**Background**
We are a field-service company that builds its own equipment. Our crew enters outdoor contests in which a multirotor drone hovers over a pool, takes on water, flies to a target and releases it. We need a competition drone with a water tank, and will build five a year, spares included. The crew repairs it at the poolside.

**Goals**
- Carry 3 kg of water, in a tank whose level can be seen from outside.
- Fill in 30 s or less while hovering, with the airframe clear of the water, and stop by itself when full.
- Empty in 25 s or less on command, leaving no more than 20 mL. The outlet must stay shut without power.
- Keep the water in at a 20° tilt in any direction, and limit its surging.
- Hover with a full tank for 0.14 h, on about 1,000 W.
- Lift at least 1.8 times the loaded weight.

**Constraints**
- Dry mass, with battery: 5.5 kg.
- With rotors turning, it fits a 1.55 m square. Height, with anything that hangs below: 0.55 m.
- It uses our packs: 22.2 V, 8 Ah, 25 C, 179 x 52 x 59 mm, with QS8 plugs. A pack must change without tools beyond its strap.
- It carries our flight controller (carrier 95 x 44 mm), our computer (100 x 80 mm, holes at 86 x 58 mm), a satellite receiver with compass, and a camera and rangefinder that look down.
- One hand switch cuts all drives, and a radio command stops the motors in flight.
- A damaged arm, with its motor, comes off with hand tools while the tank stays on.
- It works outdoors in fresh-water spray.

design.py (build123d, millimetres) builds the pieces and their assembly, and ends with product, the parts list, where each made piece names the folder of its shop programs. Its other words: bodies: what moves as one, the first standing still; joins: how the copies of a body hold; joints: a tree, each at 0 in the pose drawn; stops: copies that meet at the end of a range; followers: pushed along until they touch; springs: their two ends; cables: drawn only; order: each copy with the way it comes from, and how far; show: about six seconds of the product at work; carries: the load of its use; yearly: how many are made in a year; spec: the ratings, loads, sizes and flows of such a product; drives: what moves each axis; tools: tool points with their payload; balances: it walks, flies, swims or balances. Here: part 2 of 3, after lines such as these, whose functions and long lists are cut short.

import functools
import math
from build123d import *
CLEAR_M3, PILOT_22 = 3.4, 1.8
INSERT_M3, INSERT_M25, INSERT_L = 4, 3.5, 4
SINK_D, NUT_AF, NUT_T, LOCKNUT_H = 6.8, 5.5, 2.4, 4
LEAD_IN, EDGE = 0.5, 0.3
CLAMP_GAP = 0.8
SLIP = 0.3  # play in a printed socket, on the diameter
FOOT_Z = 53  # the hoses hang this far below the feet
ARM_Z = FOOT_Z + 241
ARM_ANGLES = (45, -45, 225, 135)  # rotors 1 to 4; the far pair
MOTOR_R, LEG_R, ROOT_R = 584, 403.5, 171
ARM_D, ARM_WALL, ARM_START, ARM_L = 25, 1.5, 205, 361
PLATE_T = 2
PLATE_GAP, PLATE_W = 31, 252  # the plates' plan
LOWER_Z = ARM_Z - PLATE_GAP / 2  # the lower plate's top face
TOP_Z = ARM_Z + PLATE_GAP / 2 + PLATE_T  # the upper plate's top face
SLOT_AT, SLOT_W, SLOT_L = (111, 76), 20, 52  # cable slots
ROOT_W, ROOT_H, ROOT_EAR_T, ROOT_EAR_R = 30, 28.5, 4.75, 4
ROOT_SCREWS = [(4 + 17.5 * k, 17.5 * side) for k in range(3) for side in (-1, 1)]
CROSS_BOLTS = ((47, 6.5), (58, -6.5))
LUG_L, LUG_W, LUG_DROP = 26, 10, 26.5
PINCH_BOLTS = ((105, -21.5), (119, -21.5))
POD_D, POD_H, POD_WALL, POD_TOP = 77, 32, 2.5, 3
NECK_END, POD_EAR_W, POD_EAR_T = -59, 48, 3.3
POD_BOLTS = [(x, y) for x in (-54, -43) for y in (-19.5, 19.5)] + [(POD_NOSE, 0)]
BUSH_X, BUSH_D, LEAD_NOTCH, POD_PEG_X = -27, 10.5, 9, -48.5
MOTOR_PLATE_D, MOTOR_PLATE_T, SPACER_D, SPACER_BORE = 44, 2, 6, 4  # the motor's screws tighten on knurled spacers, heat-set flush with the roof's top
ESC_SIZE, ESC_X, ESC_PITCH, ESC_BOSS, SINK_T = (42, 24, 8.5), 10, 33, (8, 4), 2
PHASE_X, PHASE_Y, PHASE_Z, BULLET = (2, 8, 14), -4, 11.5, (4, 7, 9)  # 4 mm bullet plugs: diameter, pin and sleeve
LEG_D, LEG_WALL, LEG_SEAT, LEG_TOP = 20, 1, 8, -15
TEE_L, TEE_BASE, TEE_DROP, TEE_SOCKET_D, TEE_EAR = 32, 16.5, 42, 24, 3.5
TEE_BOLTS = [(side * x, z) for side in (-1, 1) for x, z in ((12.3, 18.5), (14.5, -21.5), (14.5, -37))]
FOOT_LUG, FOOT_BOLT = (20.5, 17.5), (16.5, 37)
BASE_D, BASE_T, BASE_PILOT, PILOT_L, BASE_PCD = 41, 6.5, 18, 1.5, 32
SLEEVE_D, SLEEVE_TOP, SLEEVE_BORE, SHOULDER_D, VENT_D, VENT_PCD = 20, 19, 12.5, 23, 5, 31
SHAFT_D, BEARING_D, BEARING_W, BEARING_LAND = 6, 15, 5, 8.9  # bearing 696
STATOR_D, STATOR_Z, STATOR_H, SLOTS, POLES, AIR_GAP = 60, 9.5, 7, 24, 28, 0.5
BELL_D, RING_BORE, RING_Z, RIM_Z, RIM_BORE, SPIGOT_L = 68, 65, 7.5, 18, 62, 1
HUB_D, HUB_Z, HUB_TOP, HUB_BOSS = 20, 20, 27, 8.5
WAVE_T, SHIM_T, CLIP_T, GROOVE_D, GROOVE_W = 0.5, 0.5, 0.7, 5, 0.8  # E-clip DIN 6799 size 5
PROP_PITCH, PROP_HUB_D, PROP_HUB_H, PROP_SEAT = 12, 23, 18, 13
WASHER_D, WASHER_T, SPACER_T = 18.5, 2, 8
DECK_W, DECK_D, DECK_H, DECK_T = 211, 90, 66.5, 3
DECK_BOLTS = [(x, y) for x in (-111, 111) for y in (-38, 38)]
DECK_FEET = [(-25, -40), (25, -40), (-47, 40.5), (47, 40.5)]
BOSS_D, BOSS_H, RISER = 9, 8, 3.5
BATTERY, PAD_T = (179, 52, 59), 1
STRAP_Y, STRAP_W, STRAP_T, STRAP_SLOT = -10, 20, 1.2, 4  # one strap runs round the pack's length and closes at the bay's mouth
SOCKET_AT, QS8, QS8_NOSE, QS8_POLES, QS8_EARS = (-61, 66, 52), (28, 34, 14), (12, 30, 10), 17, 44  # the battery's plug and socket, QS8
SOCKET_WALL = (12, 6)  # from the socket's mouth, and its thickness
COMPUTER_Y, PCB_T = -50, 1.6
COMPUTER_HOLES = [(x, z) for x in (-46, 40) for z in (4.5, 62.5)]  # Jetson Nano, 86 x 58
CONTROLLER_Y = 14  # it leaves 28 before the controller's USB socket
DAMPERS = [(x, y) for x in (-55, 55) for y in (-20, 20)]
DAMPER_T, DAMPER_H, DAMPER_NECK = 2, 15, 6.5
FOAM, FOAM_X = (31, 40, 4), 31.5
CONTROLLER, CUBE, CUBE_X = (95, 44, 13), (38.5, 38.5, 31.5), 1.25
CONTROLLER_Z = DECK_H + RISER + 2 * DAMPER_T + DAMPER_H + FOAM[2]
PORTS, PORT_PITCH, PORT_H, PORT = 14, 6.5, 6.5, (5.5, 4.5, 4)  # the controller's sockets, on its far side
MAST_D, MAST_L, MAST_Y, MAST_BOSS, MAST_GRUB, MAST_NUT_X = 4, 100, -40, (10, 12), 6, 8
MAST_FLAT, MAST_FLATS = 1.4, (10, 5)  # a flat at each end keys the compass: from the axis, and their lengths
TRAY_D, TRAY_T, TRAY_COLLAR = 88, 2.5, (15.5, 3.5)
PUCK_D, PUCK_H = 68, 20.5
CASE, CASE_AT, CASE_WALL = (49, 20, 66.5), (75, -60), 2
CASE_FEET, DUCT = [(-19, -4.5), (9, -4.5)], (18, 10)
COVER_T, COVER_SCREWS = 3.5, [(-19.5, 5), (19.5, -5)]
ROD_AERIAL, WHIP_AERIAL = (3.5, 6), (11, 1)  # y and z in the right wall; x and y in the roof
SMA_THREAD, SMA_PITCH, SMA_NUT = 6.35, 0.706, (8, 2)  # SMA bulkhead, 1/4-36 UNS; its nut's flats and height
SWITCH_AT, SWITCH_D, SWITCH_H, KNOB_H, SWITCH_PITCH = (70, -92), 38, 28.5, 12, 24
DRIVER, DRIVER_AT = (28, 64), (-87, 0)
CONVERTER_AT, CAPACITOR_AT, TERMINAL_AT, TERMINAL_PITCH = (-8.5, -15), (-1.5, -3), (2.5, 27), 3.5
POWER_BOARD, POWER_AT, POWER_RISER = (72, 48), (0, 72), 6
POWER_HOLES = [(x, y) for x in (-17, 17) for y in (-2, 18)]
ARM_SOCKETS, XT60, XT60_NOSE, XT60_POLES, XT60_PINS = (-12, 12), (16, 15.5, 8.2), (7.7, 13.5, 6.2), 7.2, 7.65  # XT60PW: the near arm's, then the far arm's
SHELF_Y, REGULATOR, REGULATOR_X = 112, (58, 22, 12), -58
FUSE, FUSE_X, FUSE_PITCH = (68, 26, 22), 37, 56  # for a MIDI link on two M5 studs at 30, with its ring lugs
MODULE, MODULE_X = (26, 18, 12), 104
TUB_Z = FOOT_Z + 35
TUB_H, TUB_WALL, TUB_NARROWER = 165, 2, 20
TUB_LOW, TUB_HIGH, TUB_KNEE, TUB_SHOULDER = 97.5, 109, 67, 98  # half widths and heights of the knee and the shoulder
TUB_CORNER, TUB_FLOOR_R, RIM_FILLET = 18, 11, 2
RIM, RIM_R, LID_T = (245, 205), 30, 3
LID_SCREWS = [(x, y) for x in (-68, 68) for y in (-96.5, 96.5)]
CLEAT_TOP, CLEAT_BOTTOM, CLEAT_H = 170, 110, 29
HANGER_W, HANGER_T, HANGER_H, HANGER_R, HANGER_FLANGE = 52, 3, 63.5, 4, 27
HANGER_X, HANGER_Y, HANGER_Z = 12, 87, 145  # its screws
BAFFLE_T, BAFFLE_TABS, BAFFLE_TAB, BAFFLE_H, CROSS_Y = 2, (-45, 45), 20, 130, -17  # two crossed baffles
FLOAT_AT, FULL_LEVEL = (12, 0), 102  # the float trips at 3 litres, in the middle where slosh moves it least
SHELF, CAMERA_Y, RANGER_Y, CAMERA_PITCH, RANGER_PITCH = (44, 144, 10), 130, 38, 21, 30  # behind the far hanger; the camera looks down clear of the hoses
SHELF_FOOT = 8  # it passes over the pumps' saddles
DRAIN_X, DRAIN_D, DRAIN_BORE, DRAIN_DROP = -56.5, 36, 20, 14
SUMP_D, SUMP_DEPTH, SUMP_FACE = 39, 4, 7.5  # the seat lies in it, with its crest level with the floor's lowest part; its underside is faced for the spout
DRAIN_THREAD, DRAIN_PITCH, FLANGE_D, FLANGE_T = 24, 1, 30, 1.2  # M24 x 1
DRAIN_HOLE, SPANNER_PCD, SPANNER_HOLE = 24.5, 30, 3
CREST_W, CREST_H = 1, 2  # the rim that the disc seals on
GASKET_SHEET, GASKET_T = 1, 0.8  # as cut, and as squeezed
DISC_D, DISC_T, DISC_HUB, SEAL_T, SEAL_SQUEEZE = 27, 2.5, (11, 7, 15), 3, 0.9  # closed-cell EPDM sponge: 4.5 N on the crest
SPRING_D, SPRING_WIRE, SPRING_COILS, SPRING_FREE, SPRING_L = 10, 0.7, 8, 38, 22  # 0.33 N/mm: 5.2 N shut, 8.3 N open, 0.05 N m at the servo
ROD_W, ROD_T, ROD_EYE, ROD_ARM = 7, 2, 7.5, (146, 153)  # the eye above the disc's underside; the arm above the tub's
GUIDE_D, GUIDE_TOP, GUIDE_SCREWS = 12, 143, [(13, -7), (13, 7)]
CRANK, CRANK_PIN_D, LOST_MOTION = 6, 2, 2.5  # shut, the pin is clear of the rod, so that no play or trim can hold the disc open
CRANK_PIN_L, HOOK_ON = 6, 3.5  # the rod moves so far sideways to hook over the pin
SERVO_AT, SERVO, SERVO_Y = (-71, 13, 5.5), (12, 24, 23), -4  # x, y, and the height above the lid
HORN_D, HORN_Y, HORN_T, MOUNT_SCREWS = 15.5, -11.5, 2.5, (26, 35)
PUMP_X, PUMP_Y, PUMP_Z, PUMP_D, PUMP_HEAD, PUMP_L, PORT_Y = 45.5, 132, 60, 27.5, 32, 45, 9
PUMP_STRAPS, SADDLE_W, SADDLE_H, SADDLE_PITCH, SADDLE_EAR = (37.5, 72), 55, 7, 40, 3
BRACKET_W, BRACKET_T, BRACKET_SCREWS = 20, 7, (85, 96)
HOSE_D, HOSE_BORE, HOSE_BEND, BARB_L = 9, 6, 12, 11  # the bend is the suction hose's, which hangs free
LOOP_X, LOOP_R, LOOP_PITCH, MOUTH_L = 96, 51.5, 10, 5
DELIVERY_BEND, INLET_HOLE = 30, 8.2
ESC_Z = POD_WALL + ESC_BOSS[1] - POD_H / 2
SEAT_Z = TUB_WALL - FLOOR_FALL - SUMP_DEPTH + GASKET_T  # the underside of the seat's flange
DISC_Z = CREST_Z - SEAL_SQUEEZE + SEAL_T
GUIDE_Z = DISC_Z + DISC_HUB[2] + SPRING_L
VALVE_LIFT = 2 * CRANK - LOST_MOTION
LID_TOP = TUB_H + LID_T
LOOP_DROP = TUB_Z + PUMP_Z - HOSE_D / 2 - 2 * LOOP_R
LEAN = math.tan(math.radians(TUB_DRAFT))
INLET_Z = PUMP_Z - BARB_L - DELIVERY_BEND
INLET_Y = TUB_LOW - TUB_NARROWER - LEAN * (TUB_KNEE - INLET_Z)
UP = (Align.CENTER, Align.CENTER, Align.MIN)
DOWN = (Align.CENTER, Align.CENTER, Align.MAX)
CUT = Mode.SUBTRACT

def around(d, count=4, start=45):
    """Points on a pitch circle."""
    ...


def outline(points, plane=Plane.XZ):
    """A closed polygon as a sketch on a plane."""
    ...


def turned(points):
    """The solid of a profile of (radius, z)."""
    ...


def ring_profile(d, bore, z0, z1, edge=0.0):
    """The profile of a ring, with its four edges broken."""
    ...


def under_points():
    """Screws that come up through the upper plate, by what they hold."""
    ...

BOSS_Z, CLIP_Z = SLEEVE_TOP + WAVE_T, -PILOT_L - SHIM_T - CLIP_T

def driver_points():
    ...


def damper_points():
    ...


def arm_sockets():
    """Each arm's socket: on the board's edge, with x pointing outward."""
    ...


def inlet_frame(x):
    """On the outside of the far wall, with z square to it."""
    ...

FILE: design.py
def make_rim_cleat():
    """The rim lies on it; it takes the screws of the lid, the hanger and the pump brackets. It is drawn for the far side, in the tub's frame."""
    top, face = TUB_H - TUB_WALL, RIM[1] / 2
    wall = TUB_HIGH - TUB_NARROWER + LEAN * (top - TUB_SHOULDER) + 0.4
    with BuildPart() as part:
        extrude(outline([(wall, top - CLEAT_H), (face, top - CLEAT_H), (face, top), (wall + RIM_FILLET, top), (wall, top - RIM_FILLET)], Plane.YZ), CLEAT_TOP, both=True)
        extrude(outline([(-CLEAT_BOTTOM / 2, top - CLEAT_H), (CLEAT_BOTTOM / 2, top - CLEAT_H), (CLEAT_TOP / 2, top - 2), (CLEAT_TOP / 2, top), (-CLEAT_TOP / 2, top), (-CLEAT_TOP / 2, top - 2)]), RIM[1], both=True, mode=Mode.INTERSECT)
        with Locations(*[(x, y, top) for x, y in LID_SCREWS if y > 0]):
            Hole(INSERT_M3 / 2, 7)
        with Locations(*[Plane((x, face, z), z_dir=(0, 1, 0)) for x, z in cleat_points()]):
            Hole(INSERT_M3 / 2, 8)
        with Locations(*[(x, face - 3, top - CLEAT_H / 2) for x in (-29, 0, 29)]):  # pockets toward the wall
            Box(15, 20, CLEAT_H - 6, align=(Align.CENTER, Align.MAX, Align.CENTER), mode=CUT)
    return part.part


def cleat_points():
    return [(x, HANGER_Z) for x in (-HANGER_X, HANGER_X)] + [(x, PUMP_Z + z) for x in (-PUMP_X, PUMP_X) for z in BRACKET_SCREWS]


def hanger_sizes():
    """From the flange's underside and the leg's inner face: the flange's screws, and the leg's."""
    return HANGER_Y - RIM[1] / 2, TUB_Z + HANGER_Z - LOWER_Z


def make_hanger():
    inward, down = hanger_sizes()
    with BuildPart() as part:
        with BuildSketch(Plane.YZ) as side:
            Polygon((HANGER_T - HANGER_FLANGE, 0), (0, 0), (0, HANGER_T - HANGER_H), (HANGER_T, HANGER_T - HANGER_H), (HANGER_T, HANGER_T), (HANGER_T - HANGER_FLANGE, HANGER_T), align=None)
            fillet(side.vertices().sort_by_distance((0, 0))[0], HANGER_R)
            fillet(side.vertices().sort_by_distance((HANGER_T, HANGER_T))[0], HANGER_R + HANGER_T)
        extrude(amount=HANGER_W / 2, both=True)
        with Locations(*[(x, inward, HANGER_T) for x in (-HANGER_X, HANGER_X)]):
            CounterSinkHole(CLEAR_M3 / 2, SINK_D / 2, counter_sink_angle=90)
        with Locations(*[Plane((x, HANGER_T, down), z_dir=(0, 1, 0)) for x in (-HANGER_X, HANGER_X)]):
            CounterSinkHole(CLEAR_M3 / 2, SINK_D / 2, HANGER_T, 90)
    return part.part


def sensor_points():
    return [(side * pitch / 2, y) for pitch, y in ((CAMERA_PITCH, CAMERA_Y), (RANGER_PITCH, RANGER_Y)) for side in (-1, 1)]


def make_sensor_bracket():
    """A ribbed boom; its origin is on the hanger's face, between the screws."""
    width, reach, rise = SHELF
    with BuildPart() as part:
        extrude(outline([(0, -SHELF_FOOT), (3, -SHELF_FOOT), (3, rise), (reach, rise), (reach, rise + 3), (0, rise + 3)], Plane.YZ), width / 2, both=True)
        for x in (-width / 2, width / 2 - 2.5):
            extrude(outline([(3, -SHELF_FOOT), (reach, rise - 3), (reach, rise), (3, rise)], Plane.YZ.offset(x)), 2.5, dir=(1, 0, 0))
        with BuildSketch(Plane.XY.offset(rise)):
            with Locations((0, (CAMERA_Y + RANGER_Y) / 2)):
                RectangleRounded(26, 60, 8)
        extrude(amount=3, mode=CUT)
        with Locations(*[(x, y, rise + 3) for x, y in sensor_points()]):
            Cylinder(3, 2.5, align=UP)
            Hole(PILOT_22 / 2, 3)
        with Locations((0, CAMERA_Y), (0, RANGER_Y)):
            Hole(3.5)
        with Locations(*[Plane((x, 3, 0), z_dir=(0, 1, 0)) for x in (-HANGER_X, HANGER_X)]):
            Hole(CLEAR_M3 / 2, 3)
    return part.part


SEAT_END = -DRAIN_DROP - SEAT_Z
SEAT_TOP = [(DRAIN_BORE / 2, FLANGE_T + CREST_H), (DRAIN_BORE / 2 + CREST_W, FLANGE_T + CREST_H), (DRAIN_BORE / 2 + CREST_W + EDGE, FLANGE_T), (FLANGE_D / 2, FLANGE_T)]
SEAT_NECK = [(FLANGE_D / 2, 0), (DRAIN_THREAD / 2 - 0.7, 0), (DRAIN_THREAD / 2 - 0.7, -2), (DRAIN_THREAD / 2, -2), (DRAIN_THREAD / 2, SEAT_END + 0.7), (DRAIN_THREAD / 2 - 0.7, SEAT_END)]
SPOUT_H = DRAIN_DROP - SUMP_FACE


def make_drain_seat():
    """A tank outlet: its flange lies on the gasket in the sump, and the spout is its back nut."""
    return turned(SEAT_TOP + SEAT_NECK + [(DRAIN_BORE / 2, SEAT_END)])


def make_drain_spout():
    with BuildPart() as part:
        add(turned(ring_profile(DRAIN_D, DRAIN_THREAD, -SPOUT_H, 0, EDGE)))
        with Locations(*[Plane((x, y, -SPOUT_H), z_dir=(0, 0, -1)) for x, y in around(SPANNER_PCD, 2, 0)]):  # for a pin spanner
            Hole(SPANNER_HOLE / 2, SPANNER_HOLE)
    return part.part


def make_drain_gasket():
    with BuildPart() as part:
        with BuildSketch():
            Circle(FLANGE_D / 2)
            Circle(DRAIN_HOLE / 2, mode=CUT)
        extrude(amount=GASKET_SHEET)
    return part.part


def make_valve_disc():
    """The rod stands in its slotted hub, on whose rim the spring bears."""
    with BuildPart() as part:
        Cylinder(DISC_D / 2, DISC_T, align=UP)
        Box(*DISC_HUB, align=UP)
        with Locations((0, 0, DISC_HUB[2])):
            Cylinder(DISC_HUB[0] / 2 + 1, 2, align=DOWN)
            Box(ROD_W + SLIP, ROD_T + SLIP, DISC_HUB[2] - DISC_T, align=DOWN, mode=CUT)
        chamfer(part.faces().sort_by(Axis.Z)[-1].inner_wires()[0].edges(), LEAD_IN)
        with Locations(Plane((0, 0, ROD_EYE), z_dir=(0, 1, 0))):
            Hole(CLEAR_M3 / 2)
    return part.part


def make_valve_seal():
    with BuildPart() as part:
        Cylinder(DISC_D / 2, SEAL_T, align=UP)
    return part.part


def make_valve_spring():
    return turned(ring_profile(SPRING_D, SPRING_D - 2 * SPRING_WIRE, 0, SPRING_L))


def make_push_rod():
    """A flat stem with an arm that reaches over to the crank pin's window; y of the piece is the height in the tub."""
    horn, pin, half = SERVO_AT[0] - DRAIN_X, LID_TOP + SERVO_AT[2] - CRANK, ROD_W / 2
    left, right = horn - CRANK_PIN_D / 2 - 0.5, horn + CRANK + CRANK_PIN_D / 2 + 0.5
    low, high = pin - CRANK_PIN_D / 2 - VALVE_LIFT - 0.5, pin + CRANK_PIN_D / 2 + LOST_MOTION
    with BuildPart() as part:
        with BuildSketch() as plan:
            Polygon((-half, DISC_Z + DISC_T), (half, DISC_Z + DISC_T), (half, ROD_ARM[1]), (right + 2, ROD_ARM[1]), (right + 2, high + 3), (left - 2, high + 3),
                    (left - 2, ROD_ARM[0]), (-half, ROD_ARM[0]), align=None)
            fillet(plan.vertices(), 1.5)
            with Locations(((left + right) / 2, (low + high) / 2)):
                RectangleRounded(right - left, high - low, 0.5, mode=CUT)
            with Locations((0, DISC_Z + ROD_EYE)):
                Circle(CLEAR_M3 / 2, mode=CUT)
        extrude(amount=ROD_T)
    return part.part


def make_rod_guide():
    """A tube that hangs from the lid, with a slot for the rod at each end; the spring bears on its foot."""
    reach = GUIDE_SCREWS[0][0]
    with BuildPart() as part:
        with Locations((0, 0, GUIDE_Z)):
            Cylinder(GUIDE_D / 2, GUIDE_TOP - GUIDE_Z, align=UP)
        extrude(outline([(GUIDE_D / 2 - 1.5, GUIDE_TOP - 30), (reach + 8, TUB_H - 10), (reach + 8, TUB_H), (GUIDE_D / 2 - 1.5, TUB_H)]), 2, both=True)
        with BuildSketch(Plane.XY.offset(TUB_H)):
            with Locations((GUIDE_D / 2 - 1.5, 0)):
                RectangleRounded(reach + 4, 2 * GUIDE_SCREWS[1][1] + 9, 3, align=(Align.MIN, Align.CENTER))
            with Locations(*GUIDE_SCREWS):
                Circle(CLEAR_M3 / 2, mode=CUT)
        extrude(amount=-DECK_T)
        Box(ROD_W + SLIP, ROD_T + SLIP, TUB_H, align=UP, mode=CUT)
        bore = GUIDE_D / 2 - 1.5
        add(turned([(0, GUIDE_Z + 3), (bore, GUIDE_Z + 8), (bore, GUIDE_TOP - 6), (0, GUIDE_TOP - 6)]), mode=CUT)
        chamfer(part.faces().filter_by(Plane.XY).filter_by_position(Axis.Z, GUIDE_TOP - 1, GUIDE_TOP + 1)[0].inner_wires()[0].edges(), LEAD_IN)
        with BuildSketch(Plane.XZ):  # they let powder and water out
            with Locations((0, GUIDE_Z + 14), (0, GUIDE_TOP - 36)):
                SlotOverall(14, 4, rotation=90)
        extrude(amount=GUIDE_D, both=True, mode=CUT)
    return part.part


def servo_outline(grow):
    """The servo's case seen along its shaft."""
    with BuildSketch(Plane.XZ) as sketch:
        Circle(SERVO[0] / 2 + grow)
        Rectangle(SERVO[0] + 2 * grow, SERVO[2] - SERVO[0] / 2 + grow, align=(Align.CENTER, Align.MAX))
    return sketch.sketch


def make_servo_mount():
    """A sleeve that hangs through the lid; its origin is on the servo's shaft."""
    lid, low = -SERVO_AT[2], SERVO[0] / 2 - SERVO[2]
    with BuildPart() as part:
        with BuildSketch(Plane.XY.offset(lid)):
            RectangleRounded(22, MOUNT_SCREWS[1] + 4.5, 3, align=(Align.CENTER, Align.MIN))
            with Locations(*[(0, y) for y in MOUNT_SCREWS]):
                Circle(CLEAR_M3 / 2, mode=CUT)
        extrude(amount=2)
        extrude(servo_outline((HORN_D - SERVO[0]) / 2), SERVO[1] + SERVO_Y, dir=(0, 1, 0))
        with Locations((0, 0, low)):
            Box(7, 7, 6.5, align=(Align.CENTER, Align.MIN, Align.MAX))
        extrude(servo_outline(0.15), SERVO[1] + SERVO_Y, dir=(0, 1, 0), mode=CUT)
        with Locations(Plane((0, 0, low - 3.2), z_dir=(0, -1, 0))):
            Hole(PILOT_22 / 2, 7)
    return part.part


def make_pump_bracket():
    """A spine with two saddles; its origin is on the pump's axis, at the foot of the head."""
    back = RIM[1] / 2 - PUMP_Y
    with BuildPart() as part:
        with Locations((0, back, PUMP_STRAPS[0] - SADDLE_H / 2)):
            Box(BRACKET_W, BRACKET_T, BRACKET_SCREWS[1] + 5 - PUMP_STRAPS[0] + SADDLE_H / 2, align=(Align.CENTER, Align.MIN, Align.MIN))
        with BuildSketch(*[Plane.XY.offset(z - SADDLE_H / 2) for z in PUMP_STRAPS]):
            near, far = -CLAMP_GAP / 2, back + BRACKET_T
            half = [(SADDLE_W / 2, near), (SADDLE_W / 2, -SADDLE_EAR), (PUMP_D / 2 + 3, -SADDLE_EAR), (PUMP_D / 2, far + 4), (BRACKET_W / 2, far)]
            Polygon(*[(-x, y) for x, y in half], *reversed(half), align=None)
            with Locations((0, far)):
                Rectangle(BRACKET_W, 2)
            Circle(PUMP_D / 2, mode=CUT)
        extrude(amount=SADDLE_H)
        with Locations(*[Plane((x, -SADDLE_EAR, z), z_dir=(0, -1, 0)) for x in (-SADDLE_PITCH / 2, SADDLE_PITCH / 2) for z in PUMP_STRAPS]):
            Hole(CLEAR_M3 / 2, SADDLE_EAR)
        with Locations(*[Plane((0, far, z), z_dir=(0, 1, 0)) for z in BRACKET_SCREWS]):
            Hole(CLEAR_M3 / 2, BRACKET_T)
    return part.part


def make_pump_strap():
    with BuildPart() as part:
        with BuildSketch(Plane.XZ):
            SlotOverall(SADDLE_W, SADDLE_H)
            with GridLocations(SADDLE_PITCH, 0, 2, 1):
                Circle(CLEAR_M3 / 2, mode=CUT)
        extrude(amount=-SADDLE_EAR)
        Cylinder(PUMP_D / 2 + 2.5, SADDLE_H)
        Hole(PUMP_D / 2)
        split(bisect_by=Plane.XZ.offset(-CLAMP_GAP / 2), keep=Keep.BOTTOM)
    return part.part


# ---------------------------------------------------------------- bought parts, to their outer sizes
def make_cap_screw(d, length):
    head, key = {2.5: (4.5, 2), 3: (5.5, 2.5)}[d]
    with BuildPart() as part:
        add(turned([(0, -length), (d / 2 - 0.3, -length), (d / 2, 0.3 - length), (d / 2, 0), (head / 2, 0), (head / 2, d - 0.3), (head / 2 - 0.25, d), (0, d)]))
        with BuildSketch(Plane.XY.offset(d)):
            RegularPolygon(key / 2, 6, major_radius=False)
        extrude(amount=-0.55 * d, mode=CUT)
    return part.part


def make_button_screw(length):
    with BuildPart() as part:
        add(turned([(0, -length), (1.2, -length), (1.5, 0.3 - length), (1.5, 0), (2.85, 0), (2.85, 0.3), (2.3, 1), (1.3, 1.65), (0, 1.65)]))
        with BuildSketch(Plane.XY.offset(1.65)):
            RegularPolygon(1, 6, major_radius=False)
        extrude(amount=-1, mode=CUT)
    return part.part


def make_sunk_screw(length):
    with BuildPart() as part:
        add(turned([(0, -length), (1.2, -length), (1.5, 0.3 - length), (1.5, -1.86), (3.36, 0), (0, 0)]))
        with BuildSketch():
            RegularPolygon(1, 6, major_radius=False)
        extrude(amount=-1.1, mode=CUT)
    return part.part


def make_grub_screw(length):
    with BuildPart() as part:
        add(turned([(0, -length), (1.15, -length), (1.5, 0.35 - length), (1.5, 0), (0, 0)]))
        with BuildSketch():
            RegularPolygon(0.75, 6, major_radius=False)
        extrude(amount=-1.5, mode=CUT)
    return part.part


def make_tapping_screw():
    return turned([(0, -6.5), (0.2, -6.5), (1.1, -4.74), (1.1, 0), (2.1, 0), (2.1, 1.05), (1.4, 1.83), (0, 1.83)])


def make_nut(d, flats, height, collar=0):
    with BuildPart() as part:
        with BuildSketch():
            RegularPolygon(flats / 2, 6, major_radius=False)
        extrude(amount=height)
        if collar:
            Cylinder(flats / 2 - 0.2, height + collar, align=UP)
        Hole(d / 2)
    return part.part


def make_ring(d, bore, z0, z1):
    return turned(ring_profile(d, bore, z0, z1))


def make_e_clip(groove, outside, thickness):
    with BuildPart() as part:
        with BuildSketch():
            Circle(outside / 2)
            Circle(groove / 2, mode=CUT)
            Polygon((0, 0), (outside, -0.75 * outside), (outside, 0.75 * outside), align=None, mode=CUT)
        extrude(amount=thickness)
    return part.part


def make_spring_pin(d, length):
    with BuildPart() as part:
        add(turned([(0.3 * d, 0), (d / 2 - 0.2, 0), (d / 2, 0.35), (d / 2, length - 0.35), (d / 2 - 0.2, length), (0.3 * d, length)]))
        Box(d, 0.2, length, align=(Align.MAX, Align.CENTER, Align.MIN), mode=CUT)
    return part.part


def make_module(length, width, height, edge=1.0):
    """A potted or shrink-wrapped unit."""
    with BuildPart() as part:
        Box(length, width, height, align=UP)
        fillet(part.edges().filter_by(Axis.X), edge)
    return part.part


def make_speed_controller():
    """Potted on a finned sink with two ears; the origin is under the ears, and the block on top takes the motor's plugs."""
    with BuildPart() as part:
        add(make_module(*ESC_SIZE))
        with BuildSketch():
            SlotOverall(ESC_PITCH + 8, 8, rotation=90)
            with GridLocations(0, ESC_PITCH, 1, 2):
                Circle(CLEAR_M3 / 2, mode=CUT)
        extrude(amount=SINK_T)
        with GridLocations(0, 2.6, 1, 9):
            Box(ESC_SIZE[0] - 2, 0.9, ESC_BOSS[1] + POD_WALL, align=DOWN)
        with Locations((PHASE_X[1], PHASE_Y, ESC_SIZE[2])):
            Box(19, BULLET[1] + 1, 2 * (PHASE_Z - ESC_SIZE[2]), align=(Align.CENTER, Align.MAX, Align.MIN))
        with Locations(*[Plane((x, PHASE_Y, PHASE_Z), z_dir=(0, 1, 0)) for x in PHASE_X]):
            Hole(BULLET[0] / 2, BULLET[1])
    return part.part


def make_phase_plug():
    r, pin, sleeve = BULLET[0] / 2, *BULLET[1:]
    return turned([(0, -pin), (r - LEAD_IN, -pin), (r, LEAD_IN - pin), (r, 0), (r + 0.5, 0), (r + 0.5, sleeve), (0, sleeve)])


def make_cable_bush():
    return turned([(4.3, -POD_TOP), (BUSH_D / 2, -POD_TOP), (BUSH_D / 2 + SLIP, 1 - POD_TOP), (BUSH_D / 2 + SLIP, 0), (6, 0), (6, 4), (4.3, 4)])


def make_slot_grommet():
    with BuildPart() as part:
        with BuildSketch(Plane.XY.offset(-0.8), Plane.XY.offset(PLATE_T)):
            RectangleRounded(SLOT_W + 2, SLOT_L + 2, 5)
        extrude(amount=0.8)
        with BuildSketch():
            RectangleRounded(SLOT_W, SLOT_L, 4)
        extrude(amount=PLATE_T)
        with BuildSketch():
            RectangleRounded(SLOT_W - 2, SLOT_L - 2, 3)
        extrude(amount=2 * PLATE_T, both=True, mode=CUT)
    return part.part


def make_battery_strap():
    height = PLATE_T + PAD_T + BATTERY[2]
    with BuildPart() as part:
        with BuildSketch(Plane.XZ):
            with Locations((0, height / 2 - PLATE_T)):
                RectangleRounded(BATTERY[0] + 2 * STRAP_T, height + 2 * STRAP_T, STRAP_T)
                Rectangle(BATTERY[0], height, mode=CUT)
        extrude(amount=STRAP_W / 2, both=True)
    return part.part


def make_damper():
    neck, top = DAMPER_NECK / 2, DAMPER_T + DAMPER_H
    with BuildPart() as part:
        with BuildSketch(Plane.XZ):
            with BuildLine():
                Polyline((4.6, top), (neck, top), (neck, top + DAMPER_T), (4.4, top + DAMPER_T), (4.4, top + DAMPER_T + 2), (3.2, top + DAMPER_T + 3.2), (1.6, top + DAMPER_T + 3.2),
                         (1.6, -3.2), (4, -3.2), (5, -2), (5, 0), (neck, 0), (neck, DAMPER_T), (7.5, DAMPER_T))
                ThreePointArc((7.5, DAMPER_T), (6.9, DAMPER_T + DAMPER_H / 2), (4.6, top))
            make_face()
        revolve(axis=Axis.Z)
    return part.part


def port_x(k):
    return (k - (PORTS - 1) / 2) * PORT_PITCH


def port_frame(k):
    """The mouth of the flight controller's socket k, with z pointing out of it."""
    return Pos(port_x(k), CONTROLLER[1] / 2, PORT_H) * Rot(-90, 0, 0)


def signal_plug_outline():
    """JST-GH, keyed by two bevelled corners."""
    with BuildSketch() as sketch:
        Rectangle(*PORT[:2])
        chamfer(sketch.vertices().group_by(Axis.Y)[0], 1)
    return sketch.sketch


def make_signal_plug():
    with BuildPart() as part:
        extrude(signal_plug_outline(), PORT[2], both=True)
    return part.part


def make_flight_controller():
    with BuildPart() as part:
        Box(*CONTROLLER, align=UP)
        with Locations((CONTROLLER[0] / 2, 0)):
            Box(27, CONTROLLER[1], 17, align=(Align.MAX, Align.CENTER, Align.MIN))
        with Locations((CUBE_X, 0)):
            Box(*CUBE, align=UP)
        with Locations((-33, 0, CONTROLLER[2])), GridLocations(8, 18, 3, 2):  # sockets
            Box(4.5, 12, 8, mode=CUT)
        with Locations((40, 0, 17)):
            Box(8, 38, 12, mode=CUT)
        with Locations((CUBE_X, -CUBE[1] / 2, 17)):  # USB
            Box(8, 8, 3, mode=CUT)
        with Locations(*[port_frame(k) for k in range(PORTS)]):
            add(make_signal_plug(), mode=CUT)
    return part.part


def make_receiver():
    with BuildPart() as part:
        add(turned([(0, 0), (22, 0), (PUCK_D / 2, 5), (PUCK_D / 2, PUCK_H), (0, PUCK_H)]))
        fillet(part.edges().group_by(Axis.Z)[-1], 1)
    return part.part


def make_computer_board():
    """The carrier with its module; it stands on edge, its parts toward -y."""
    with BuildPart() as part:
        with BuildSketch(Plane.XZ):
            with Locations((0, 40.5)):
                RectangleRounded(100, 80, 2)
            with Locations(*COMPUTER_HOLES):
                Circle(1.4, mode=CUT)
        extrude(amount=PCB_T)
        for x, z, width, height, rise in ((1.5, 24, 69.5, 45, 6), (1.5, 49.5, 68, 6, 8), (-44, 77.5, 8, 6, 3), (46, 28, 5, 30, 5), (-30, 56.5, 8, 3, 3)):
            with Locations((x, -PCB_T, z)):
                Box(width, rise, height, align=(Align.CENTER, Align.MAX, Align.CENTER))
    return part.part


def make_computer_sockets():
    """Ethernet, two USB stacks, video and power, mouths up."""
    with BuildPart() as part:
        with Locations((7, 0, 74)):
            Box(86, 1, 8, align=(Align.CENTER, Align.MAX, Align.CENTER))
        for x, width, length, rise in ((-27.8, 17.5, 21.5, 14), (-9.3, 13.5, 17.5, 16), (8, 13.5, 17.5, 16), (26.5, 19, 17.5, 17), (46, 8, 14.5, 11)):
            with Locations((x, 0, 82)):
                Box(width, rise, length, align=(Align.CENTER, Align.MAX, Align.MAX))
            with Locations((x, -rise / 2, 82)):
                Box(width - 2.5, rise - 4, 18, mode=CUT)
    return part.part


def make_computer_header():
    with BuildPart() as part:
        with Locations((-41, 0, 34)):
            Box(5, 8, 50, align=(Align.CENTER, Align.MAX, Align.CENTER))
    return part.part


def make_heat_sink():
    with BuildPart() as part:
        with Locations((1.5, 0, 21.5)):
            Box(60, 17, 40, align=(Align.CENTER, Align.MAX, Align.CENTER))
        with BuildSketch(Plane.XZ.offset(17)):
            with Locations((1.5, 21.5)):
                with GridLocations(0, 6, 1, 4):
                    Rectangle(60, 4)
                with GridLocations(32, 32, 2, 2):
                    Circle(1.3)
        extrude(amount=-14, mode=CUT)
    return part.part


def make_rod_aerial():
    """z runs out of the case's wall, and y up."""
    with BuildPart() as part:
        add(turned([(0, -7), (SMA_THREAD / 2 - LEAD_IN, -7), (SMA_THREAD / 2, LEAD_IN - 7), (SMA_THREAD / 2, 0), (4.5, 0), (4.5, 7), (5, 7), (5, 20.5), (0, 20.5)]))
        with Locations(Plane((0, -5.5, 20.7), z_dir=(0, 1, 0))):
            Cylinder(4.8, 96.5, align=UP)
    return part.part


def make_whip_aerial():
    with BuildPart() as part:
        add(turned([(0, -7), (SMA_THREAD / 2 - LEAD_IN, -7), (SMA_THREAD / 2, LEAD_IN - 7), (SMA_THREAD / 2, 0), (5, 0), (5, 5.5), (4.5, 6), (0, 6)]))
        with BuildLine(Plane.XZ):
            FilletPolyline((2, 3.2), (9, 3.2), (21.2, -0.5), (21.2, -37), radius=5)
        with BuildSketch(Plane.YZ.offset(2)):
            with Locations((0, 3.2)):
                Circle(1.4)
        sweep()
    return part.part


def make_switch_body():
    with BuildPart() as part:
        Cylinder(SWITCH_D / 2, SWITCH_H, align=UP)
        with Locations((0, 0, SWITCH_H)):
            Hole(4.05, 12)
        with Locations((0, 0, SWITCH_H - 12)):  # room for the contact carrier
            Cylinder(6.2, 4.1, align=UP, mode=CUT)
        with Locations((9.5, -SWITCH_D / 2, 4)):  # the window for its flag
            Box(11, 20, SWITCH_H - 5.5, align=UP, mode=CUT)
        with Locations(*around(SWITCH_PITCH, 2, 0)):
            Hole(1.5, 7)
    return part.part


def make_switch_knob():
    return turned([(0, -12), (6, -12), (6, -8), (4, -8), (4, 0), (SWITCH_D / 2 - 0.5, 0), (SWITCH_D / 2 - 0.5, 1), (11, KNOB_H), (0, KNOB_H)])


def make_fuse_holder():
    with BuildPart() as part:
        add(make_module(*FUSE, 3))
        with Locations(*around(FUSE_PITCH, 2, 0)):
            Hole(1.5, 7)
    return part.part


def make_terminal_block():
    with BuildPart() as part:
        Box(6 * TERMINAL_PITCH, 7.6, 10, align=UP)
        with Locations((0, 0, 10)), GridLocations(TERMINAL_PITCH, 0, 6, 1):
            Hole(1.3, 2)
        with Locations((0, 3.8, 3.5)), GridLocations(TERMINAL_PITCH, 0, 6, 1):
            Box(2.6, 1, 3, mode=CUT)
    return part.part


def keyed_block(size, start):
    """The body or the nose of a power plug, from start along +x; two bevelled corners key it."""
    with BuildPart() as part:
        with Locations((start, 0, 0)):
            Box(*size, align=(Align.MIN, Align.CENTER, Align.CENTER))
        chamfer(part.edges().filter_by(Axis.X).group_by(Axis.Y)[0], size[2] / 4)
    return part.part


def make_battery_socket():
    """QS8, with a flange for a panel; the origin is in its mouth."""
    with BuildPart() as part:
        add(keyed_block(QS8, 0))
        with BuildSketch(Plane.YZ.offset(sum(SOCKET_WALL))):
            RectangleRounded(QS8_EARS + 6, QS8[2], 3)
            with GridLocations(QS8_EARS, 0, 2, 1):
                Circle(1.2, mode=CUT)
        extrude(amount=CASE_WALL)
        add(keyed_block(QS8_NOSE, 0), mode=CUT)
    return part.part


def make_battery_plug():
    with BuildPart() as part:
        add(keyed_block(QS8, -QS8[0]))
        add(keyed_block(QS8_NOSE, 0))
    return part.part


def make_arm_socket():
    """XT60PW; its nose stands over the board's edge."""
    with BuildPart() as part:
        Box(XT60_PINS + 2, *XT60[1:], align=(Align.MAX, Align.CENTER, Align.CENTER))
        add(keyed_block(XT60_NOSE, 0))
    return part.part


def make_arm_plug():
    with BuildPart() as part:
        add(keyed_block(XT60, 0))
        add(keyed_block(XT60_NOSE, 0), mode=CUT)
    return part.part


def make_camera():
    with BuildPart() as part:
        Box(25, 24, 2, align=DOWN)
        Box(15, 24, 7, align=DOWN)  # its potting
        Cylinder(7, 13, align=DOWN)
        with GridLocations(CAMERA_PITCH, 0, 2, 1):
            Hole(1.2)
    return part.part


def make_rangefinder():
    with BuildPart() as part:
        Box(35, 12, 2, align=DOWN)
        Box(24, 18.5, 21, align=DOWN)
        with Locations((0, 0, -20)), GridLocations(11, 0, 2, 1):
            Hole(4.2, 1)
        with GridLocations(RANGER_PITCH, 0, 2, 1):
            Hole(1.2)
    return part.part


def make_float_switch():
    top, bottom = FULL_LEVEL - TUB_H + 9, FULL_LEVEL - TUB_H - 9
    return turned([(0, 9), (4, 9), (4, 0), (7, 0), (7, -4), (3, -4), (3, top), (8.5, top), (8.5, bottom), (3, bottom), (3, bottom - 3), (0, bottom - 3)])


def make_servo():
    low = SERVO[0] / 2 - SERVO[2]
    with BuildPart() as part:
        with Locations((0, SERVO_Y, 0)):
            add(extrude(servo_outline(0), SERVO[1], dir=(0, 1, 0), mode=Mode.PRIVATE))
        with Locations((0, 0, low)):
            Box(SERVO[0], 2, 5.7, align=(Align.CENTER, Align.MAX, Align.MAX))
        with Locations(Plane((0, -2, low - 3.2), z_dir=(0, -1, 0))):
            Hole(1.2, 2)
        with Locations(Plane((0, SERVO_Y, 0), z_dir=(0, -1, 0))):
            Hole(2.45, 6)
    return part.part


def make_servo_horn():
    with BuildPart() as part:
        with BuildSketch(Plane.XZ.offset(-HORN_Y)):
            Circle(HORN_D / 2)
            with Locations((0, -CRANK)):
                Circle(CRANK_PIN_D / 2 - 0.01, mode=CUT)
        extrude(amount=-HORN_T)
        with Locations(Plane((0, HORN_Y, 0), z_dir=(0, 1, 0))):
            Cylinder(3, SERVO_Y - HORN_Y - 0.1, align=UP)
            Cylinder(2.4, SERVO_Y - HORN_Y + 5.9, align=UP)
    return part.part


BARB = [(2, -BARB_L), (2.8, -BARB_L), (3.7, 3 - BARB_L), (3.3, 3 - BARB_L), (3.3, 0), (2, 0)]  # for 6 mm hose


def make_pump_head():
    with BuildPart() as part:
        with BuildSketch():
            RectangleRounded(36, 32, 6)
        extrude(amount=15)
        with BuildSketch(Plane.XY.offset(15)):
            RectangleRounded(47, 32, 9)
        extrude(amount=PUMP_HEAD - 15)
        with Locations((0, 0, 3)):  # the valve chamber, and above its diaphragm the crank case
            Cylinder(13, 7, align=UP, mode=CUT)
        with Locations((0, 0, PUMP_HEAD)):
            Hole(11, 20)
        with GridLocations(0, 2 * PORT_Y, 1, 2):
            add(turned(BARB))
            Hole(2, 4)
    return part.part


def make_pump_motor():
    r = PUMP_D / 2
    return turned([(1.2, 0), (r, 0), (r, PUMP_L - 1), (r - 1, PUMP_L), (5, PUMP_L), (5, PUMP_L + 2), (1.2, PUMP_L + 2), (1.2, PUMP_L - 4), (10, PUMP_L - 4), (10, 3), (1.2, 3)])


def make_pump_rotor():
    with BuildPart() as part:
        add(turned([(0, -10), (1.15, -10), (1.15, 3.1), (3, 3.1), (3, 6), (9.5, 6), (9.5, 31), (4, 31), (4, PUMP_L - 4.1), (1.15, PUMP_L - 4.1), (1.15, PUMP_L + 1), (0, PUMP_L + 1)]))
        with Locations((1.5, 0, -12)):  # the eccentric
            Cylinder(6, 8)
    return part.part


def hose(path):
    with BuildPart() as part:
        with BuildSketch():
            Circle(HOSE_D / 2)
            Circle(HOSE_BORE / 2, mode=CUT)
        sweep(path=path)
    return part.part


def make_suction_hose(side=1):
    """Down from the pump, outward, and one and a half turns round, so that its mouth hangs lowest."""
    out, top = side * (LOOP_X - PUMP_X), -LOOP_DROP
    with BuildLine() as path:
        FilletPolyline((0, 0, 0), (0, 0, top), (out, 0, top), radius=HOSE_BEND)
        for k in range(3):
            start, end = [(out, LOOP_PITCH * n / 2, top - 2 * LOOP_R * (n % 2)) for n in (k, k + 1)]
            TangentArc(start, end, tangent=(side * (-1) ** k, 0, 0))
        Line(end, (out - side * MOUTH_L, *end[1:]))
    return hose(path.wire())


def make_delivery_hose():
    with BuildLine() as path:
        wall, level = INLET_Y - PUMP_Y + PORT_Y, INLET_Z - PUMP_Z
        FilletPolyline((0, 0, 0), (0, 0, level + LEAN * wall), (0, wall + 4, level - LEAN * 4), radius=DELIVERY_BEND)
    return hose(path.wire())


def make_inlet_valve():
    return turned([(2, -8), (4, -8), (4, GASKET_T), (7, GASKET_T), (7, 3.8), *[(r, 3.8 - z) for r, z in reversed(BARB[:-1])]])


def make_strainer():
    with BuildPart() as part:
        add(turned([(2, -MOUTH_L), (2.8, -MOUTH_L), (3.7, -3), (3.3, -3), (3.3, 0), (HOSE_D / 2, 0), (HOSE_D / 2, 7), (0, 7), (0, 6), (3.3, 6), (3.3, 1), (2, 1)]))
        with Locations((0, 0, 3.5)), PolarLocations(HOSE_D / 2, 8, 22.5):
            Box(4, 1.4, 4.4, mode=CUT)
    return part.part


# ---------------------------------------------------------------- where the copies go, and in what order
PLACES, JOINS = {}, []


def place(piece, *spots):
    """Adds copies of a piece, and gives their names."""
    spots_so_far = PLACES.setdefault(piece, [])
    spots_so_far.extend(spots)
    return [f"{piece}-{k + 1}" for k in range(len(spots_so_far) - len(spots), len(spots_so_far))]


def spot_of(copy):
    piece, _, number = copy.rpartition("-")
    return PLACES[piece][int(number) - 1]


def facing(frame, point, way, across=None):
    """A place in a frame, with its z along way."""
    return frame * Plane(point, x_dir=across, z_dir=way).location


def heading(frame, way):
    return [round(v, 5) for v in (frame * Pos(*way)).position - frame.position]


def point(frame, at=(0, 0, 0)):
    return [round(v, 3) for v in (frame * Pos(*at)).position]


def put(copies, travel, way=(0, 0, 1)):
    """A step of the order: the copies come along way, in the first one's own frame."""
    return {"put": copies, "from": heading(spot_of(copies[0]), way), "travel": travel}


def put_group(name, frame, travel, way=(0, 0, 1)):
    return {"put": ["@" + name], "from": heading(frame, way), "travel": travel}


def join(copies, host, how):
    JOINS.extend([copy, host[0], how] for copy in copies)
    return copies


def inserts(host, spots, piece="Insert M3"):
    return put(join(place(piece, *spots), host, "press"), 8)


def screws(piece, spots):
    return put(place(piece, *spots), float(piece.rpartition("x")[2]) + 4)


def nuts(piece, spots):
    return put(place(piece, *spots), 5)


X, Y, Z, NX, NY, NZ = (1, 0, 0), (0, 1, 0), (0, 0, 1), (-1, 0, 0), (0, -1, 0), (0, 0, -1)
ARMS = [Pos(0, 0, ARM_Z) * Rot(0, 0, angle) for angle in ARM_ANGLES]
MOTORS = [arm * Pos(MOTOR_R, 0, POD_H / 2) for arm in ARMS]
HANDS = (1, -1, 1, -1)  # 1: anticlockwise from above
TOP, TUB = Pos(0, 0, TOP_Z), Pos(0, 0, TUB_Z)
PUMPS = [TUB * Pos(x, PUMP_Y, PUMP_Z) for x in (-PUMP_X, PUMP_X)]
DRAIN = TUB * Pos(DRAIN_X, 0)
HORN = TUB * Pos(*SERVO_AT[:2], LID_TOP + SERVO_AT[2])
SENSORS = TUB * Pos(0, RIM[1] / 2 + HANGER_T, HANGER_Z)
BODIES = {"frame": []}

def fit_motor(n, motor, spin):
    """The steps that screw motor n to its pod top."""
    seats = [motor * Pos(0, 0, z) for z in (-PILOT_L, SLEEVE_TOP - BEARING_W)]
    stator = place("Motor base", motor) + place("Stator core", motor * Pos(0, 0, STATOR_Z)) + place("Winding", motor * Pos(0, 0, STATOR_Z)) + place("Bearing outer", *seats)
    bell = place("Bell", spin)
    rotor = bell + join(place("Motor shaft", spin), bell, "press") + place("Flux ring", spin * Pos(0, 0, RING_Z)) + place("Magnets", spin * Pos(0, 0, RIM_Z - SPIGOT_L - STATOR_H - 1.8))
    rotor += place("Bearing inner", *seats) + place("Wave washer", spin * Pos(0, 0, SLEEVE_TOP)) + place("Shim", spin * Pos(0, 0, CLIP_Z + CLIP_T)) + place("E-clip", spin * Pos(0, 0, CLIP_Z))
    BODIES[f"rotor {n}"] = list(rotor)
    top = place("Pod top", motor * Pos(0, 0, -POD_H / 2))
    bush = join(place("Cable bush", motor * Pos(BUSH_X, 0)), top, "press")
    under = motor * Pos(0, 0, -POD_TOP - MOTOR_PLATE_T)
    return top, [{"group": f"motor {n}", "steps": [
        {"put": top}, inserts(top, [motor * Pos(x, y, -POD_TOP) for x, y in around(BASE_PCD)], "Motor spacer"), put(bush, 6), put(stator + rotor, 12),
        put(place("Motor plate", under), 16, NZ), screws("Cap screw M3x10", [facing(under, (x, y, 0), NZ) for x, y in around(BASE_PCD)])]}]


def fit_speed_controller(n, at_pod):
    """The steps that screw speed controller n into its pod bottom, and its motor's plugs."""
    bottom, at = place("Pod bottom", at_pod), at_pod * Pos(ESC_X, 0, ESC_Z)
    controller, ears = place("Speed controller", at), [at * Pos(0, y) for y in (-ESC_PITCH / 2, ESC_PITCH / 2)]
    plugs = join(place("Phase plug", *[facing(at, (x, PHASE_Y, PHASE_Z), Y) for x in PHASE_X]), controller, "press")
    return bottom, plugs, {"group": f"pod bottom {n}", "steps": [
        {"put": bottom}, inserts(bottom, ears), put(controller, 25), screws("Button screw M3x6", [ear * Pos(0, 0, SINK_T) for ear in ears])]}


def fit_arm(n, arm, motor, spin):
    """The steps that build arm n, from its root to its foot."""
    at_root, at_pod, at_leg = arm * Pos(ROOT_R, 0), arm * Pos(MOTOR_R, 0), arm * Pos(LEG_R, 0)
    at_foot = Pos(at_leg.position.X, at_leg.position.Y, FOOT_Z) * Rot(0, 0, 180 if at_leg.position.X > 0 else 0)
    root, tube = place("Arm root", at_root), place("Arm tube", arm * Pos(ARM_START, 0))
    top, before = fit_motor(n, motor, spin)
    bottom, plugs, cup = fit_speed_controller(n, at_pod)
    halves = place("Leg clamp", at_leg, at_leg * Rot(0, 0, 180))
    leg, foot = place("Leg", at_foot * Pos(0, 0, LEG_SEAT)), place("Foot", at_foot)
    join(root + top + bottom + halves, tube, "clamp")
    join(halves + foot, leg, "clamp")
    return before + [cup, {"group": f"arm {n}", "steps": [
        {"put": root}, *[inserts(root, [facing(at_root, (x, y, side * PLATE_GAP / 2), (0, 0, side)) for x, y in ROOT_SCREWS]) for side in (1, -1)],
        put(tube, 95, X),
        screws("Cap screw M3x35", [facing(at_root, (x, -ROOT_W / 2, z), NY) for x, z in CROSS_BOLTS]),
        nuts("Locknut M3", [facing(at_root, (x, ROOT_W / 2, z), Y, X) for x, z in CROSS_BOLTS]),
        nuts("Locknut M3", [facing(at_root, (x, LUG_W / 2 - NUT_T, z), Y, X) for x, z in PINCH_BOLTS]),
        screws("Button screw M3x12", [facing(at_root, (x, -LUG_W / 2, z), NY) for x, z in PINCH_BOLTS]),
        put_group(f"pod bottom {n}", at_pod, 20, NZ), put(plugs, BULLET[1] + 1), put_group(f"motor {n}", motor, 25),
        screws("Cap screw M3x12", [at_pod * Pos(x, y, POD_EAR_T) for x, y in POD_BOLTS]),
        nuts("Locknut M3", [facing(at_pod, (x, y, -POD_EAR_T), NZ, Y if y == 0 else X) for x, y in POD_BOLTS]),
        put(halves[:1], 20, Y), put(leg, 35, NZ), put(halves[1:], 20, Y),
        screws("Button screw M3x12", [facing(at_leg, (x, -TEE_EAR, z), NY) for x, z in TEE_BOLTS]),
        nuts("Locknut M3", [facing(at_leg, (x, TEE_EAR, z), Y, X if z > 0 else Z) for x, z in TEE_BOLTS]),
        put(foot, 45, NZ), nuts("Locknut M3", [facing(at_foot, (FOOT_BOLT[0], LUG_W / 2 - NUT_T, FOOT_BOLT[1]), Y, Z)]),
        screws("Button screw M3x12", [facing(at_foot, (FOOT_BOLT[0], -LUG_W / 2, FOOT_BOLT[1]), NY)])]}]


def fit_propeller(n, spin, hand):
    """The clockwise pair sits higher, on spacers."""
    seat = spin * Pos(0, 0, HUB_TOP + SPACER_T * (hand < 0))
    steps = [put(place("Propeller spacer", spin * Pos(0, 0, HUB_TOP)), 16)] if hand < 0 else []
    steps += [put(place("Propeller CCW" if hand > 0 else "Propeller CW", seat), 16), put(place("Propeller washer", seat * Pos(0, 0, PROP_SEAT)), 10),
              screws("Cap screw M3x20" if hand > 0 else "Cap screw M3x30", [seat * Pos(x, y, PROP_SEAT + WASHER_T) for x, y in around(PROP_PITCH, 2, 0)])]
    BODIES[f"rotor {n}"] += [copy for step in steps for copy in step["put"]]
    return steps


def fit_deck():
    """The deck with the avionics and the battery's socket."""
    deck, riser = place("Deck", TOP), TOP * Pos(0, 0, DECK_H + RISER)
    middle = riser * Pos(0, CONTROLLER_Y)
    base, top = place("Damper base", middle), place("Damper top", middle * Pos(0, 0, DAMPER_T + DAMPER_H))
    dampers = join(join(place("Damper", *[middle * Pos(x, y) for x, y in DAMPERS]), base, "snap"), top, "snap")
    controller = place("Flight controller", TOP * Pos(0, CONTROLLER_Y, CONTROLLER_Z))
    pads = join(join(place("Foam pad", *[TOP * Pos(x, CONTROLLER_Y, CONTROLLER_Z - FOAM[2]) for x in (-FOAM_X, FOAM_X)]), top, "glue"), controller, "glue")
    mast, grub = place("Mast", TOP * Pos(0, MAST_Y, DECK_H)), TOP * Pos(0, MAST_Y, DECK_H + MAST_GRUB)
    tray = join(place("Receiver tray", TOP * Pos(0, MAST_Y, DECK_H + MAST_L - TRAY_T)), mast, "glue")
    receiver = join(place("Satellite receiver", TOP * Pos(0, MAST_Y, DECK_H + MAST_L)), tray, "glue")
    board, parts = place("Pump driver", riser * Pos(*DRIVER_AT)), riser * Pos(*DRIVER_AT, PCB_T)
    soldered = join(place("Converter", parts * Pos(*CONVERTER_AT)) + place("Capacitor", parts * Pos(*CAPACITOR_AT)) + place("Terminal block", parts * Pos(*TERMINAL_AT)), board, "solder")
    at, socket = TOP * Pos(0, COMPUTER_Y), TOP * Pos(*SOCKET_AT)
    computer = place("Computer board", at) + place("Computer sockets", at * Pos(0, -PCB_T)) + place("Computer header", at * Pos(0, -PCB_T)) + place("Computer heat sink", at * Pos(0, -PCB_T - 6))
    return [
        {"group": "damper set", "steps": [{"put": base}, put(dampers, 8)]},
        {"group": "driver", "steps": [{"put": board}, put(soldered, 6)]},
        {"group": "deck", "steps": [
            {"put": deck}, inserts(deck, [facing(TOP, (x, y, 0), NZ) for x, y in DECK_FEET]), inserts(deck, [riser * Pos(x, y) for x, y in damper_points()]),
            inserts(deck, [riser * Pos(x, y) for x, y in driver_points()], "Insert M2.5"), inserts(deck, [facing(TOP, (x, COMPUTER_Y, z), NY) for x, z in COMPUTER_HOLES], "Insert M2.5"),
            put(place("Battery socket", socket), 25, X), screws("Tapping screw 2.2x6.5", [facing(socket, (sum(SOCKET_WALL) + CASE_WALL, y, 0), X) for y in (-QS8_EARS / 2, QS8_EARS / 2)]),
            put_group("damper set", TOP, 12), screws("Button screw M3x6", [riser * Pos(x, y, DAMPER_T) for x, y in damper_points()]), put(top, 10), put(pads, 8), put(controller, 10),
            put_group("driver", TOP, 12), screws("Cap screw M2.5x6", [riser * Pos(x, y, PCB_T) for x, y in driver_points()]),
            put(mast, 16), put(place("Locknut M3", facing(grub, (MAST_NUT_X, 0, 0), NX, Z)), 12, X), screws("Grub screw M3x8", [facing(grub, (MAST_FLAT + 8, 0, 0), X)]), put(tray, 10), put(receiver, 22),
            put(computer, 12, NY), screws("Cap screw M2.5x6", [facing(TOP, (x, COMPUTER_Y - PCB_T, z), NY) for x, z in COMPUTER_HOLES])]}]


def fit_radio():
    at, (width, depth, height) = TOP * Pos(*CASE_AT), CASE
    roof = at * Pos(0, 0, height - COVER_T)
    case, cover = place("Radio case", at), place("Radio cover", roof)
    modem = join(place("Telemetry modem", facing(at, (0, CASE_WALL - depth / 2, 37), Y, Z)), case, "glue")
    receiver = join(place("Control receiver", facing(at, (-6, depth / 2 - CASE_WALL, 32), NY, Z)), case, "glue")
    return [
        {"group": "radio cover", "steps": [{"put": cover}, put(place("Whip aerial", roof * Pos(*WHIP_AERIAL, COVER_T)), 45), nuts("SMA nut", [facing(roof, (*WHIP_AERIAL, 0), NZ, Y)])]},
        {"group": "radio", "steps": [
            {"put": case}, inserts(case, [facing(at, (x, y, 0), NZ) for x, y in CASE_FEET]),
            put(place("Rod aerial", facing(at, (width / 2, *ROD_AERIAL), X, Y)), 10), nuts("SMA nut", [facing(at, (width / 2 - CASE_WALL, *ROD_AERIAL), NX, Y)]),
            put(modem, 50, X), put(receiver, 50, X), put_group("radio cover", at, 45), screws("Tapping screw 2.2x6.5", [roof * Pos(x, y, CASE_WALL) for x, y in COVER_SCREWS])]}]


def fit_upper_plate():
    """The upper plate with all that stands on it."""
    plate, under = place("Upper plate", TOP * Pos(0, 0, -PLATE_T)), under_points()
    from_below = lambda key, piece="Button screw M3x6": screws(piece, [facing(TOP, (x, y, -PLATE_T), NZ) for x, y in under[key]])
    taped = lambda piece, spot: put(join(place(piece, TOP * spot), plate, "glue"), 8)
    board = place("Power board", TOP * Pos(*POWER_AT, POWER_RISER))
    on_board = TOP * Pos(*POWER_AT, POWER_RISER + PCB_T)
    sockets = join(place("Arm socket", *[on_board * spot * Pos(0, 0, XT60[2] / 2) for spot in arm_sockets()]), board, "solder")
    BODIES["switch knob"] = place("Switch knob", TOP * Pos(*SWITCH_AT, SWITCH_H))
    return fit_deck() + fit_radio() + [{"group": "power board", "steps": [{"put": board}, put(sockets, 10)]}, {"group": "upper plate", "steps": [
        {"put": plate}, put(join(place("Slot grommet", *[TOP * Pos(side * SLOT_AT[0], SLOT_AT[1], -PLATE_T) for side in (-1, 1)]), plate, "snap"), 8),
        taped("Battery pad", Pos()), taped("Power module", Pos(MODULE_X, 0) * Rot(0, 0, 90)), taped("Regulator", Pos(REGULATOR_X, SHELF_Y)),
        from_below("board", "Button screw M3x16"), put(place("Board spacer", *[TOP * Pos(x, y) for x, y in under["board"]]), 16), put_group("power board", TOP, 12),
        nuts("Locknut M3", [on_board * Pos(x, y) for x, y in POWER_HOLES]), put(place("Fuse holder", TOP * Pos(FUSE_X, SHELF_Y)), 8), from_below("fuse"),
        put_group("deck", TOP, 25), from_below("deck"),
        screws("Sunk screw M3x10", [TOP * Pos(x, y, DECK_T) for x, y in DECK_BOLTS]), nuts("Locknut M3", [facing(TOP, (x, y, -PLATE_T), NZ, Y) for x, y in DECK_BOLTS]),
        put_group("radio", TOP, 30, NY), from_below("case"), put(place("Switch body", TOP * Pos(*SWITCH_AT)) + BODIES["switch knob"], 12), from_below("switch")]}]


def fit_plugs():
    """The plugs on the leads of the arms, the tub and the deck; fingers reach them all from the far side."""
    arms = [join(place("Arm plug", spot), [f"Arm socket-{k + 1}"], "press")[0] for k, spot in enumerate(PLACES["Arm socket"])]
    signals = join(place("Signal plug", *[spot_of("Flight controller-1") * port_frame(k) for k in range(PORTS)]), ["Flight controller-1"], "press")
    return [put(arms[:2], 12, X), put(arms[2:], 12, X), put(signals, 8)]


def fit_valve():
    """The drain's disc on its rod, in the guide and against the spring: one unit, which hangs from the lid."""
    disc = place("Valve disc", DRAIN * Pos(0, 0, DISC_Z))
    seal = join(place("Valve seal", DRAIN * Pos(0, 0, DISC_Z - SEAL_T)), disc, "glue")
    rod, eye = place("Push rod", facing(DRAIN, (0, ROD_T / 2, 0), NY, X)), DRAIN * Pos(0, 0, DISC_Z + ROD_EYE)
    bolt, nut = screws("Button screw M3x12", [facing(eye, (0, -DISC_HUB[1] / 2, 0), NY)]), nuts("Locknut M3", [facing(eye, (0, DISC_HUB[1] / 2, 0), Y, X)])
    BODIES["valve"] = rod + disc + seal + bolt["put"] + nut["put"]
    return {"group": "valve", "steps": [
        {"put": place("Rod guide", DRAIN)}, put(rod, TUB_H, Y), put(place("Valve spring", DRAIN * Pos(0, 0, GUIDE_Z - SPRING_L)), 40, NZ), put(disc, 14, NZ), bolt, nut, put(seal, 6, NZ)]}


def fit_pump(n, at, side):
    """The steps that hang pump n on the far cleat and lead its hose into the tub."""
    bracket, motor = place("Pump bracket", at), place("Pump motor", at * Pos(0, 0, PUMP_HEAD))
    head, BODIES[f"pump {n}"] = place("Pump head", at), place("Pump rotor", at * Pos(0, 0, PUMP_HEAD))
    straps = place("Pump strap", *[at * Pos(0, 0, z) for z in PUMP_STRAPS])
    join(bracket + straps, motor, "clamp")
    ears = [(x, z) for x in (-SADDLE_PITCH / 2, SADDLE_PITCH / 2) for z in PUMP_STRAPS]
    wall = TUB * inlet_frame(side * PUMP_X)
    valve = place("Inlet valve", wall)
    delivery = join(join(place("Delivery hose", at * Pos(0, -PORT_Y)), head, "clamp"), valve, "clamp")
    suction = join(place("Suction hose left" if side < 0 else "Suction hose right", at * Pos(0, PORT_Y)), head, "clamp")
    strainer = join(place("Strainer", facing(at, (side * (LOOP_X - PUMP_X - MOUTH_L), PORT_Y + 1.5 * LOOP_PITCH, -LOOP_DROP - 2 * LOOP_R), (-side, 0, 0))), suction, "press")
    clips = [join(place("Hose clip", spot), host, "clamp")[0] for spot, host in ((at * Pos(0, -PORT_Y, -6), delivery), (wall * Pos(0, 0, 6), delivery), (at * Pos(0, PORT_Y, -6), suction))]
    pump = {"group": f"pump {n}", "steps": [
        {"put": bracket}, put(motor + head + BODIES[f"pump {n}"], 25, Y), put(straps, 18, Y), screws("Button screw M3x12", [facing(at, (x, SADDLE_EAR, z), Y) for x, z in ears]),
        nuts("Locknut M3", [facing(at, (x, -SADDLE_EAR, z), NY, Z) for x, z in ears])]}
    nut = place("Thin nut M8", facing(wall, (0, 0, -TUB_WALL), NZ))
    return pump, [put(place("Valve washer", wall), 6), put(valve, 12), {"put": nut, "path": [heading(wall, (0, 0, -10)), [0, 0, TUB_H]]},
            put_group(f"pump {n}", at, 25, Y), screws("Button screw M3x12", [facing(at, (0, RIM[1] / 2 + BRACKET_T - PUMP_Y, z), Y) for z in BRACKET_SCREWS]),
            {"put": delivery, "in_place": "threaded"}, put(suction, 14, NZ), put(strainer, 10), {"put": clips, "in_place": "opened"}]


def fit_lid():
    """The lid with the baffles, the float switch, the drain's servo and its valve; they lift out with it."""
    under = TUB * Pos(0, 0, TUB_H)
    lid, mount = place("Lid", under), place("Servo mount", HORN)
    baffle = join(place("Baffle", facing(under, (-BAFFLE_T / 2, 0, 0), X, Y)), lid, "glue")
    cross = join(place("Cross baffle", facing(under, (0, CROSS_Y + BAFFLE_T / 2, 0), NY, X)), lid, "glue")
    horn = place("Servo horn", HORN)
    pin = join(place("Crank pin", facing(HORN, (0, HORN_Y + HORN_T, -CRANK), NY, X)), horn, "press")
    BODIES["servo horn"] = horn + pin
    lug, guide = SERVO[0] / 2 - SERVO[2] - 3.2, [under * Pos(DRAIN_X + x, y) for x, y in GUIDE_SCREWS]
    return [
        fit_valve(),
        {"group": "servo", "steps": [{"put": mount}, put(place("Servo", HORN) + horn, 50, NY), screws("Tapping screw 2.2x6.5", [facing(HORN, (0, -2, lug), NY)]), put(pin, 8)]},
        {"group": "lid", "steps": [
            {"put": lid}, put_group("servo", HORN, 28), screws("Button screw M3x10", [HORN * Pos(0, y, 2 - SERVO_AT[2]) for y in MOUNT_SCREWS]),
            nuts("Locknut M3", [facing(HORN, (0, y, -SERVO_AT[2] - LID_T), NZ, X) for y in MOUNT_SCREWS]),
            {"put": ["@valve"], "path": [[0, -HOOK_ON, 0], [0, 0, -40]]}, screws("Sunk screw M3x12", [spot * Pos(0, 0, LID_T) for spot in guide]),
            put(place("Locknut M3", *[facing(spot, (0, 0, -DECK_T), NZ, X) for spot in guide]), 12),
            put(place("Float switch", under * Pos(*FLOAT_AT)), 14, NZ), nuts("Thin nut M8", [under * Pos(*FLOAT_AT, LID_T)]), put(baffle, 8, NY), put(cross, BAFFLE_H + 10, NY)]}]
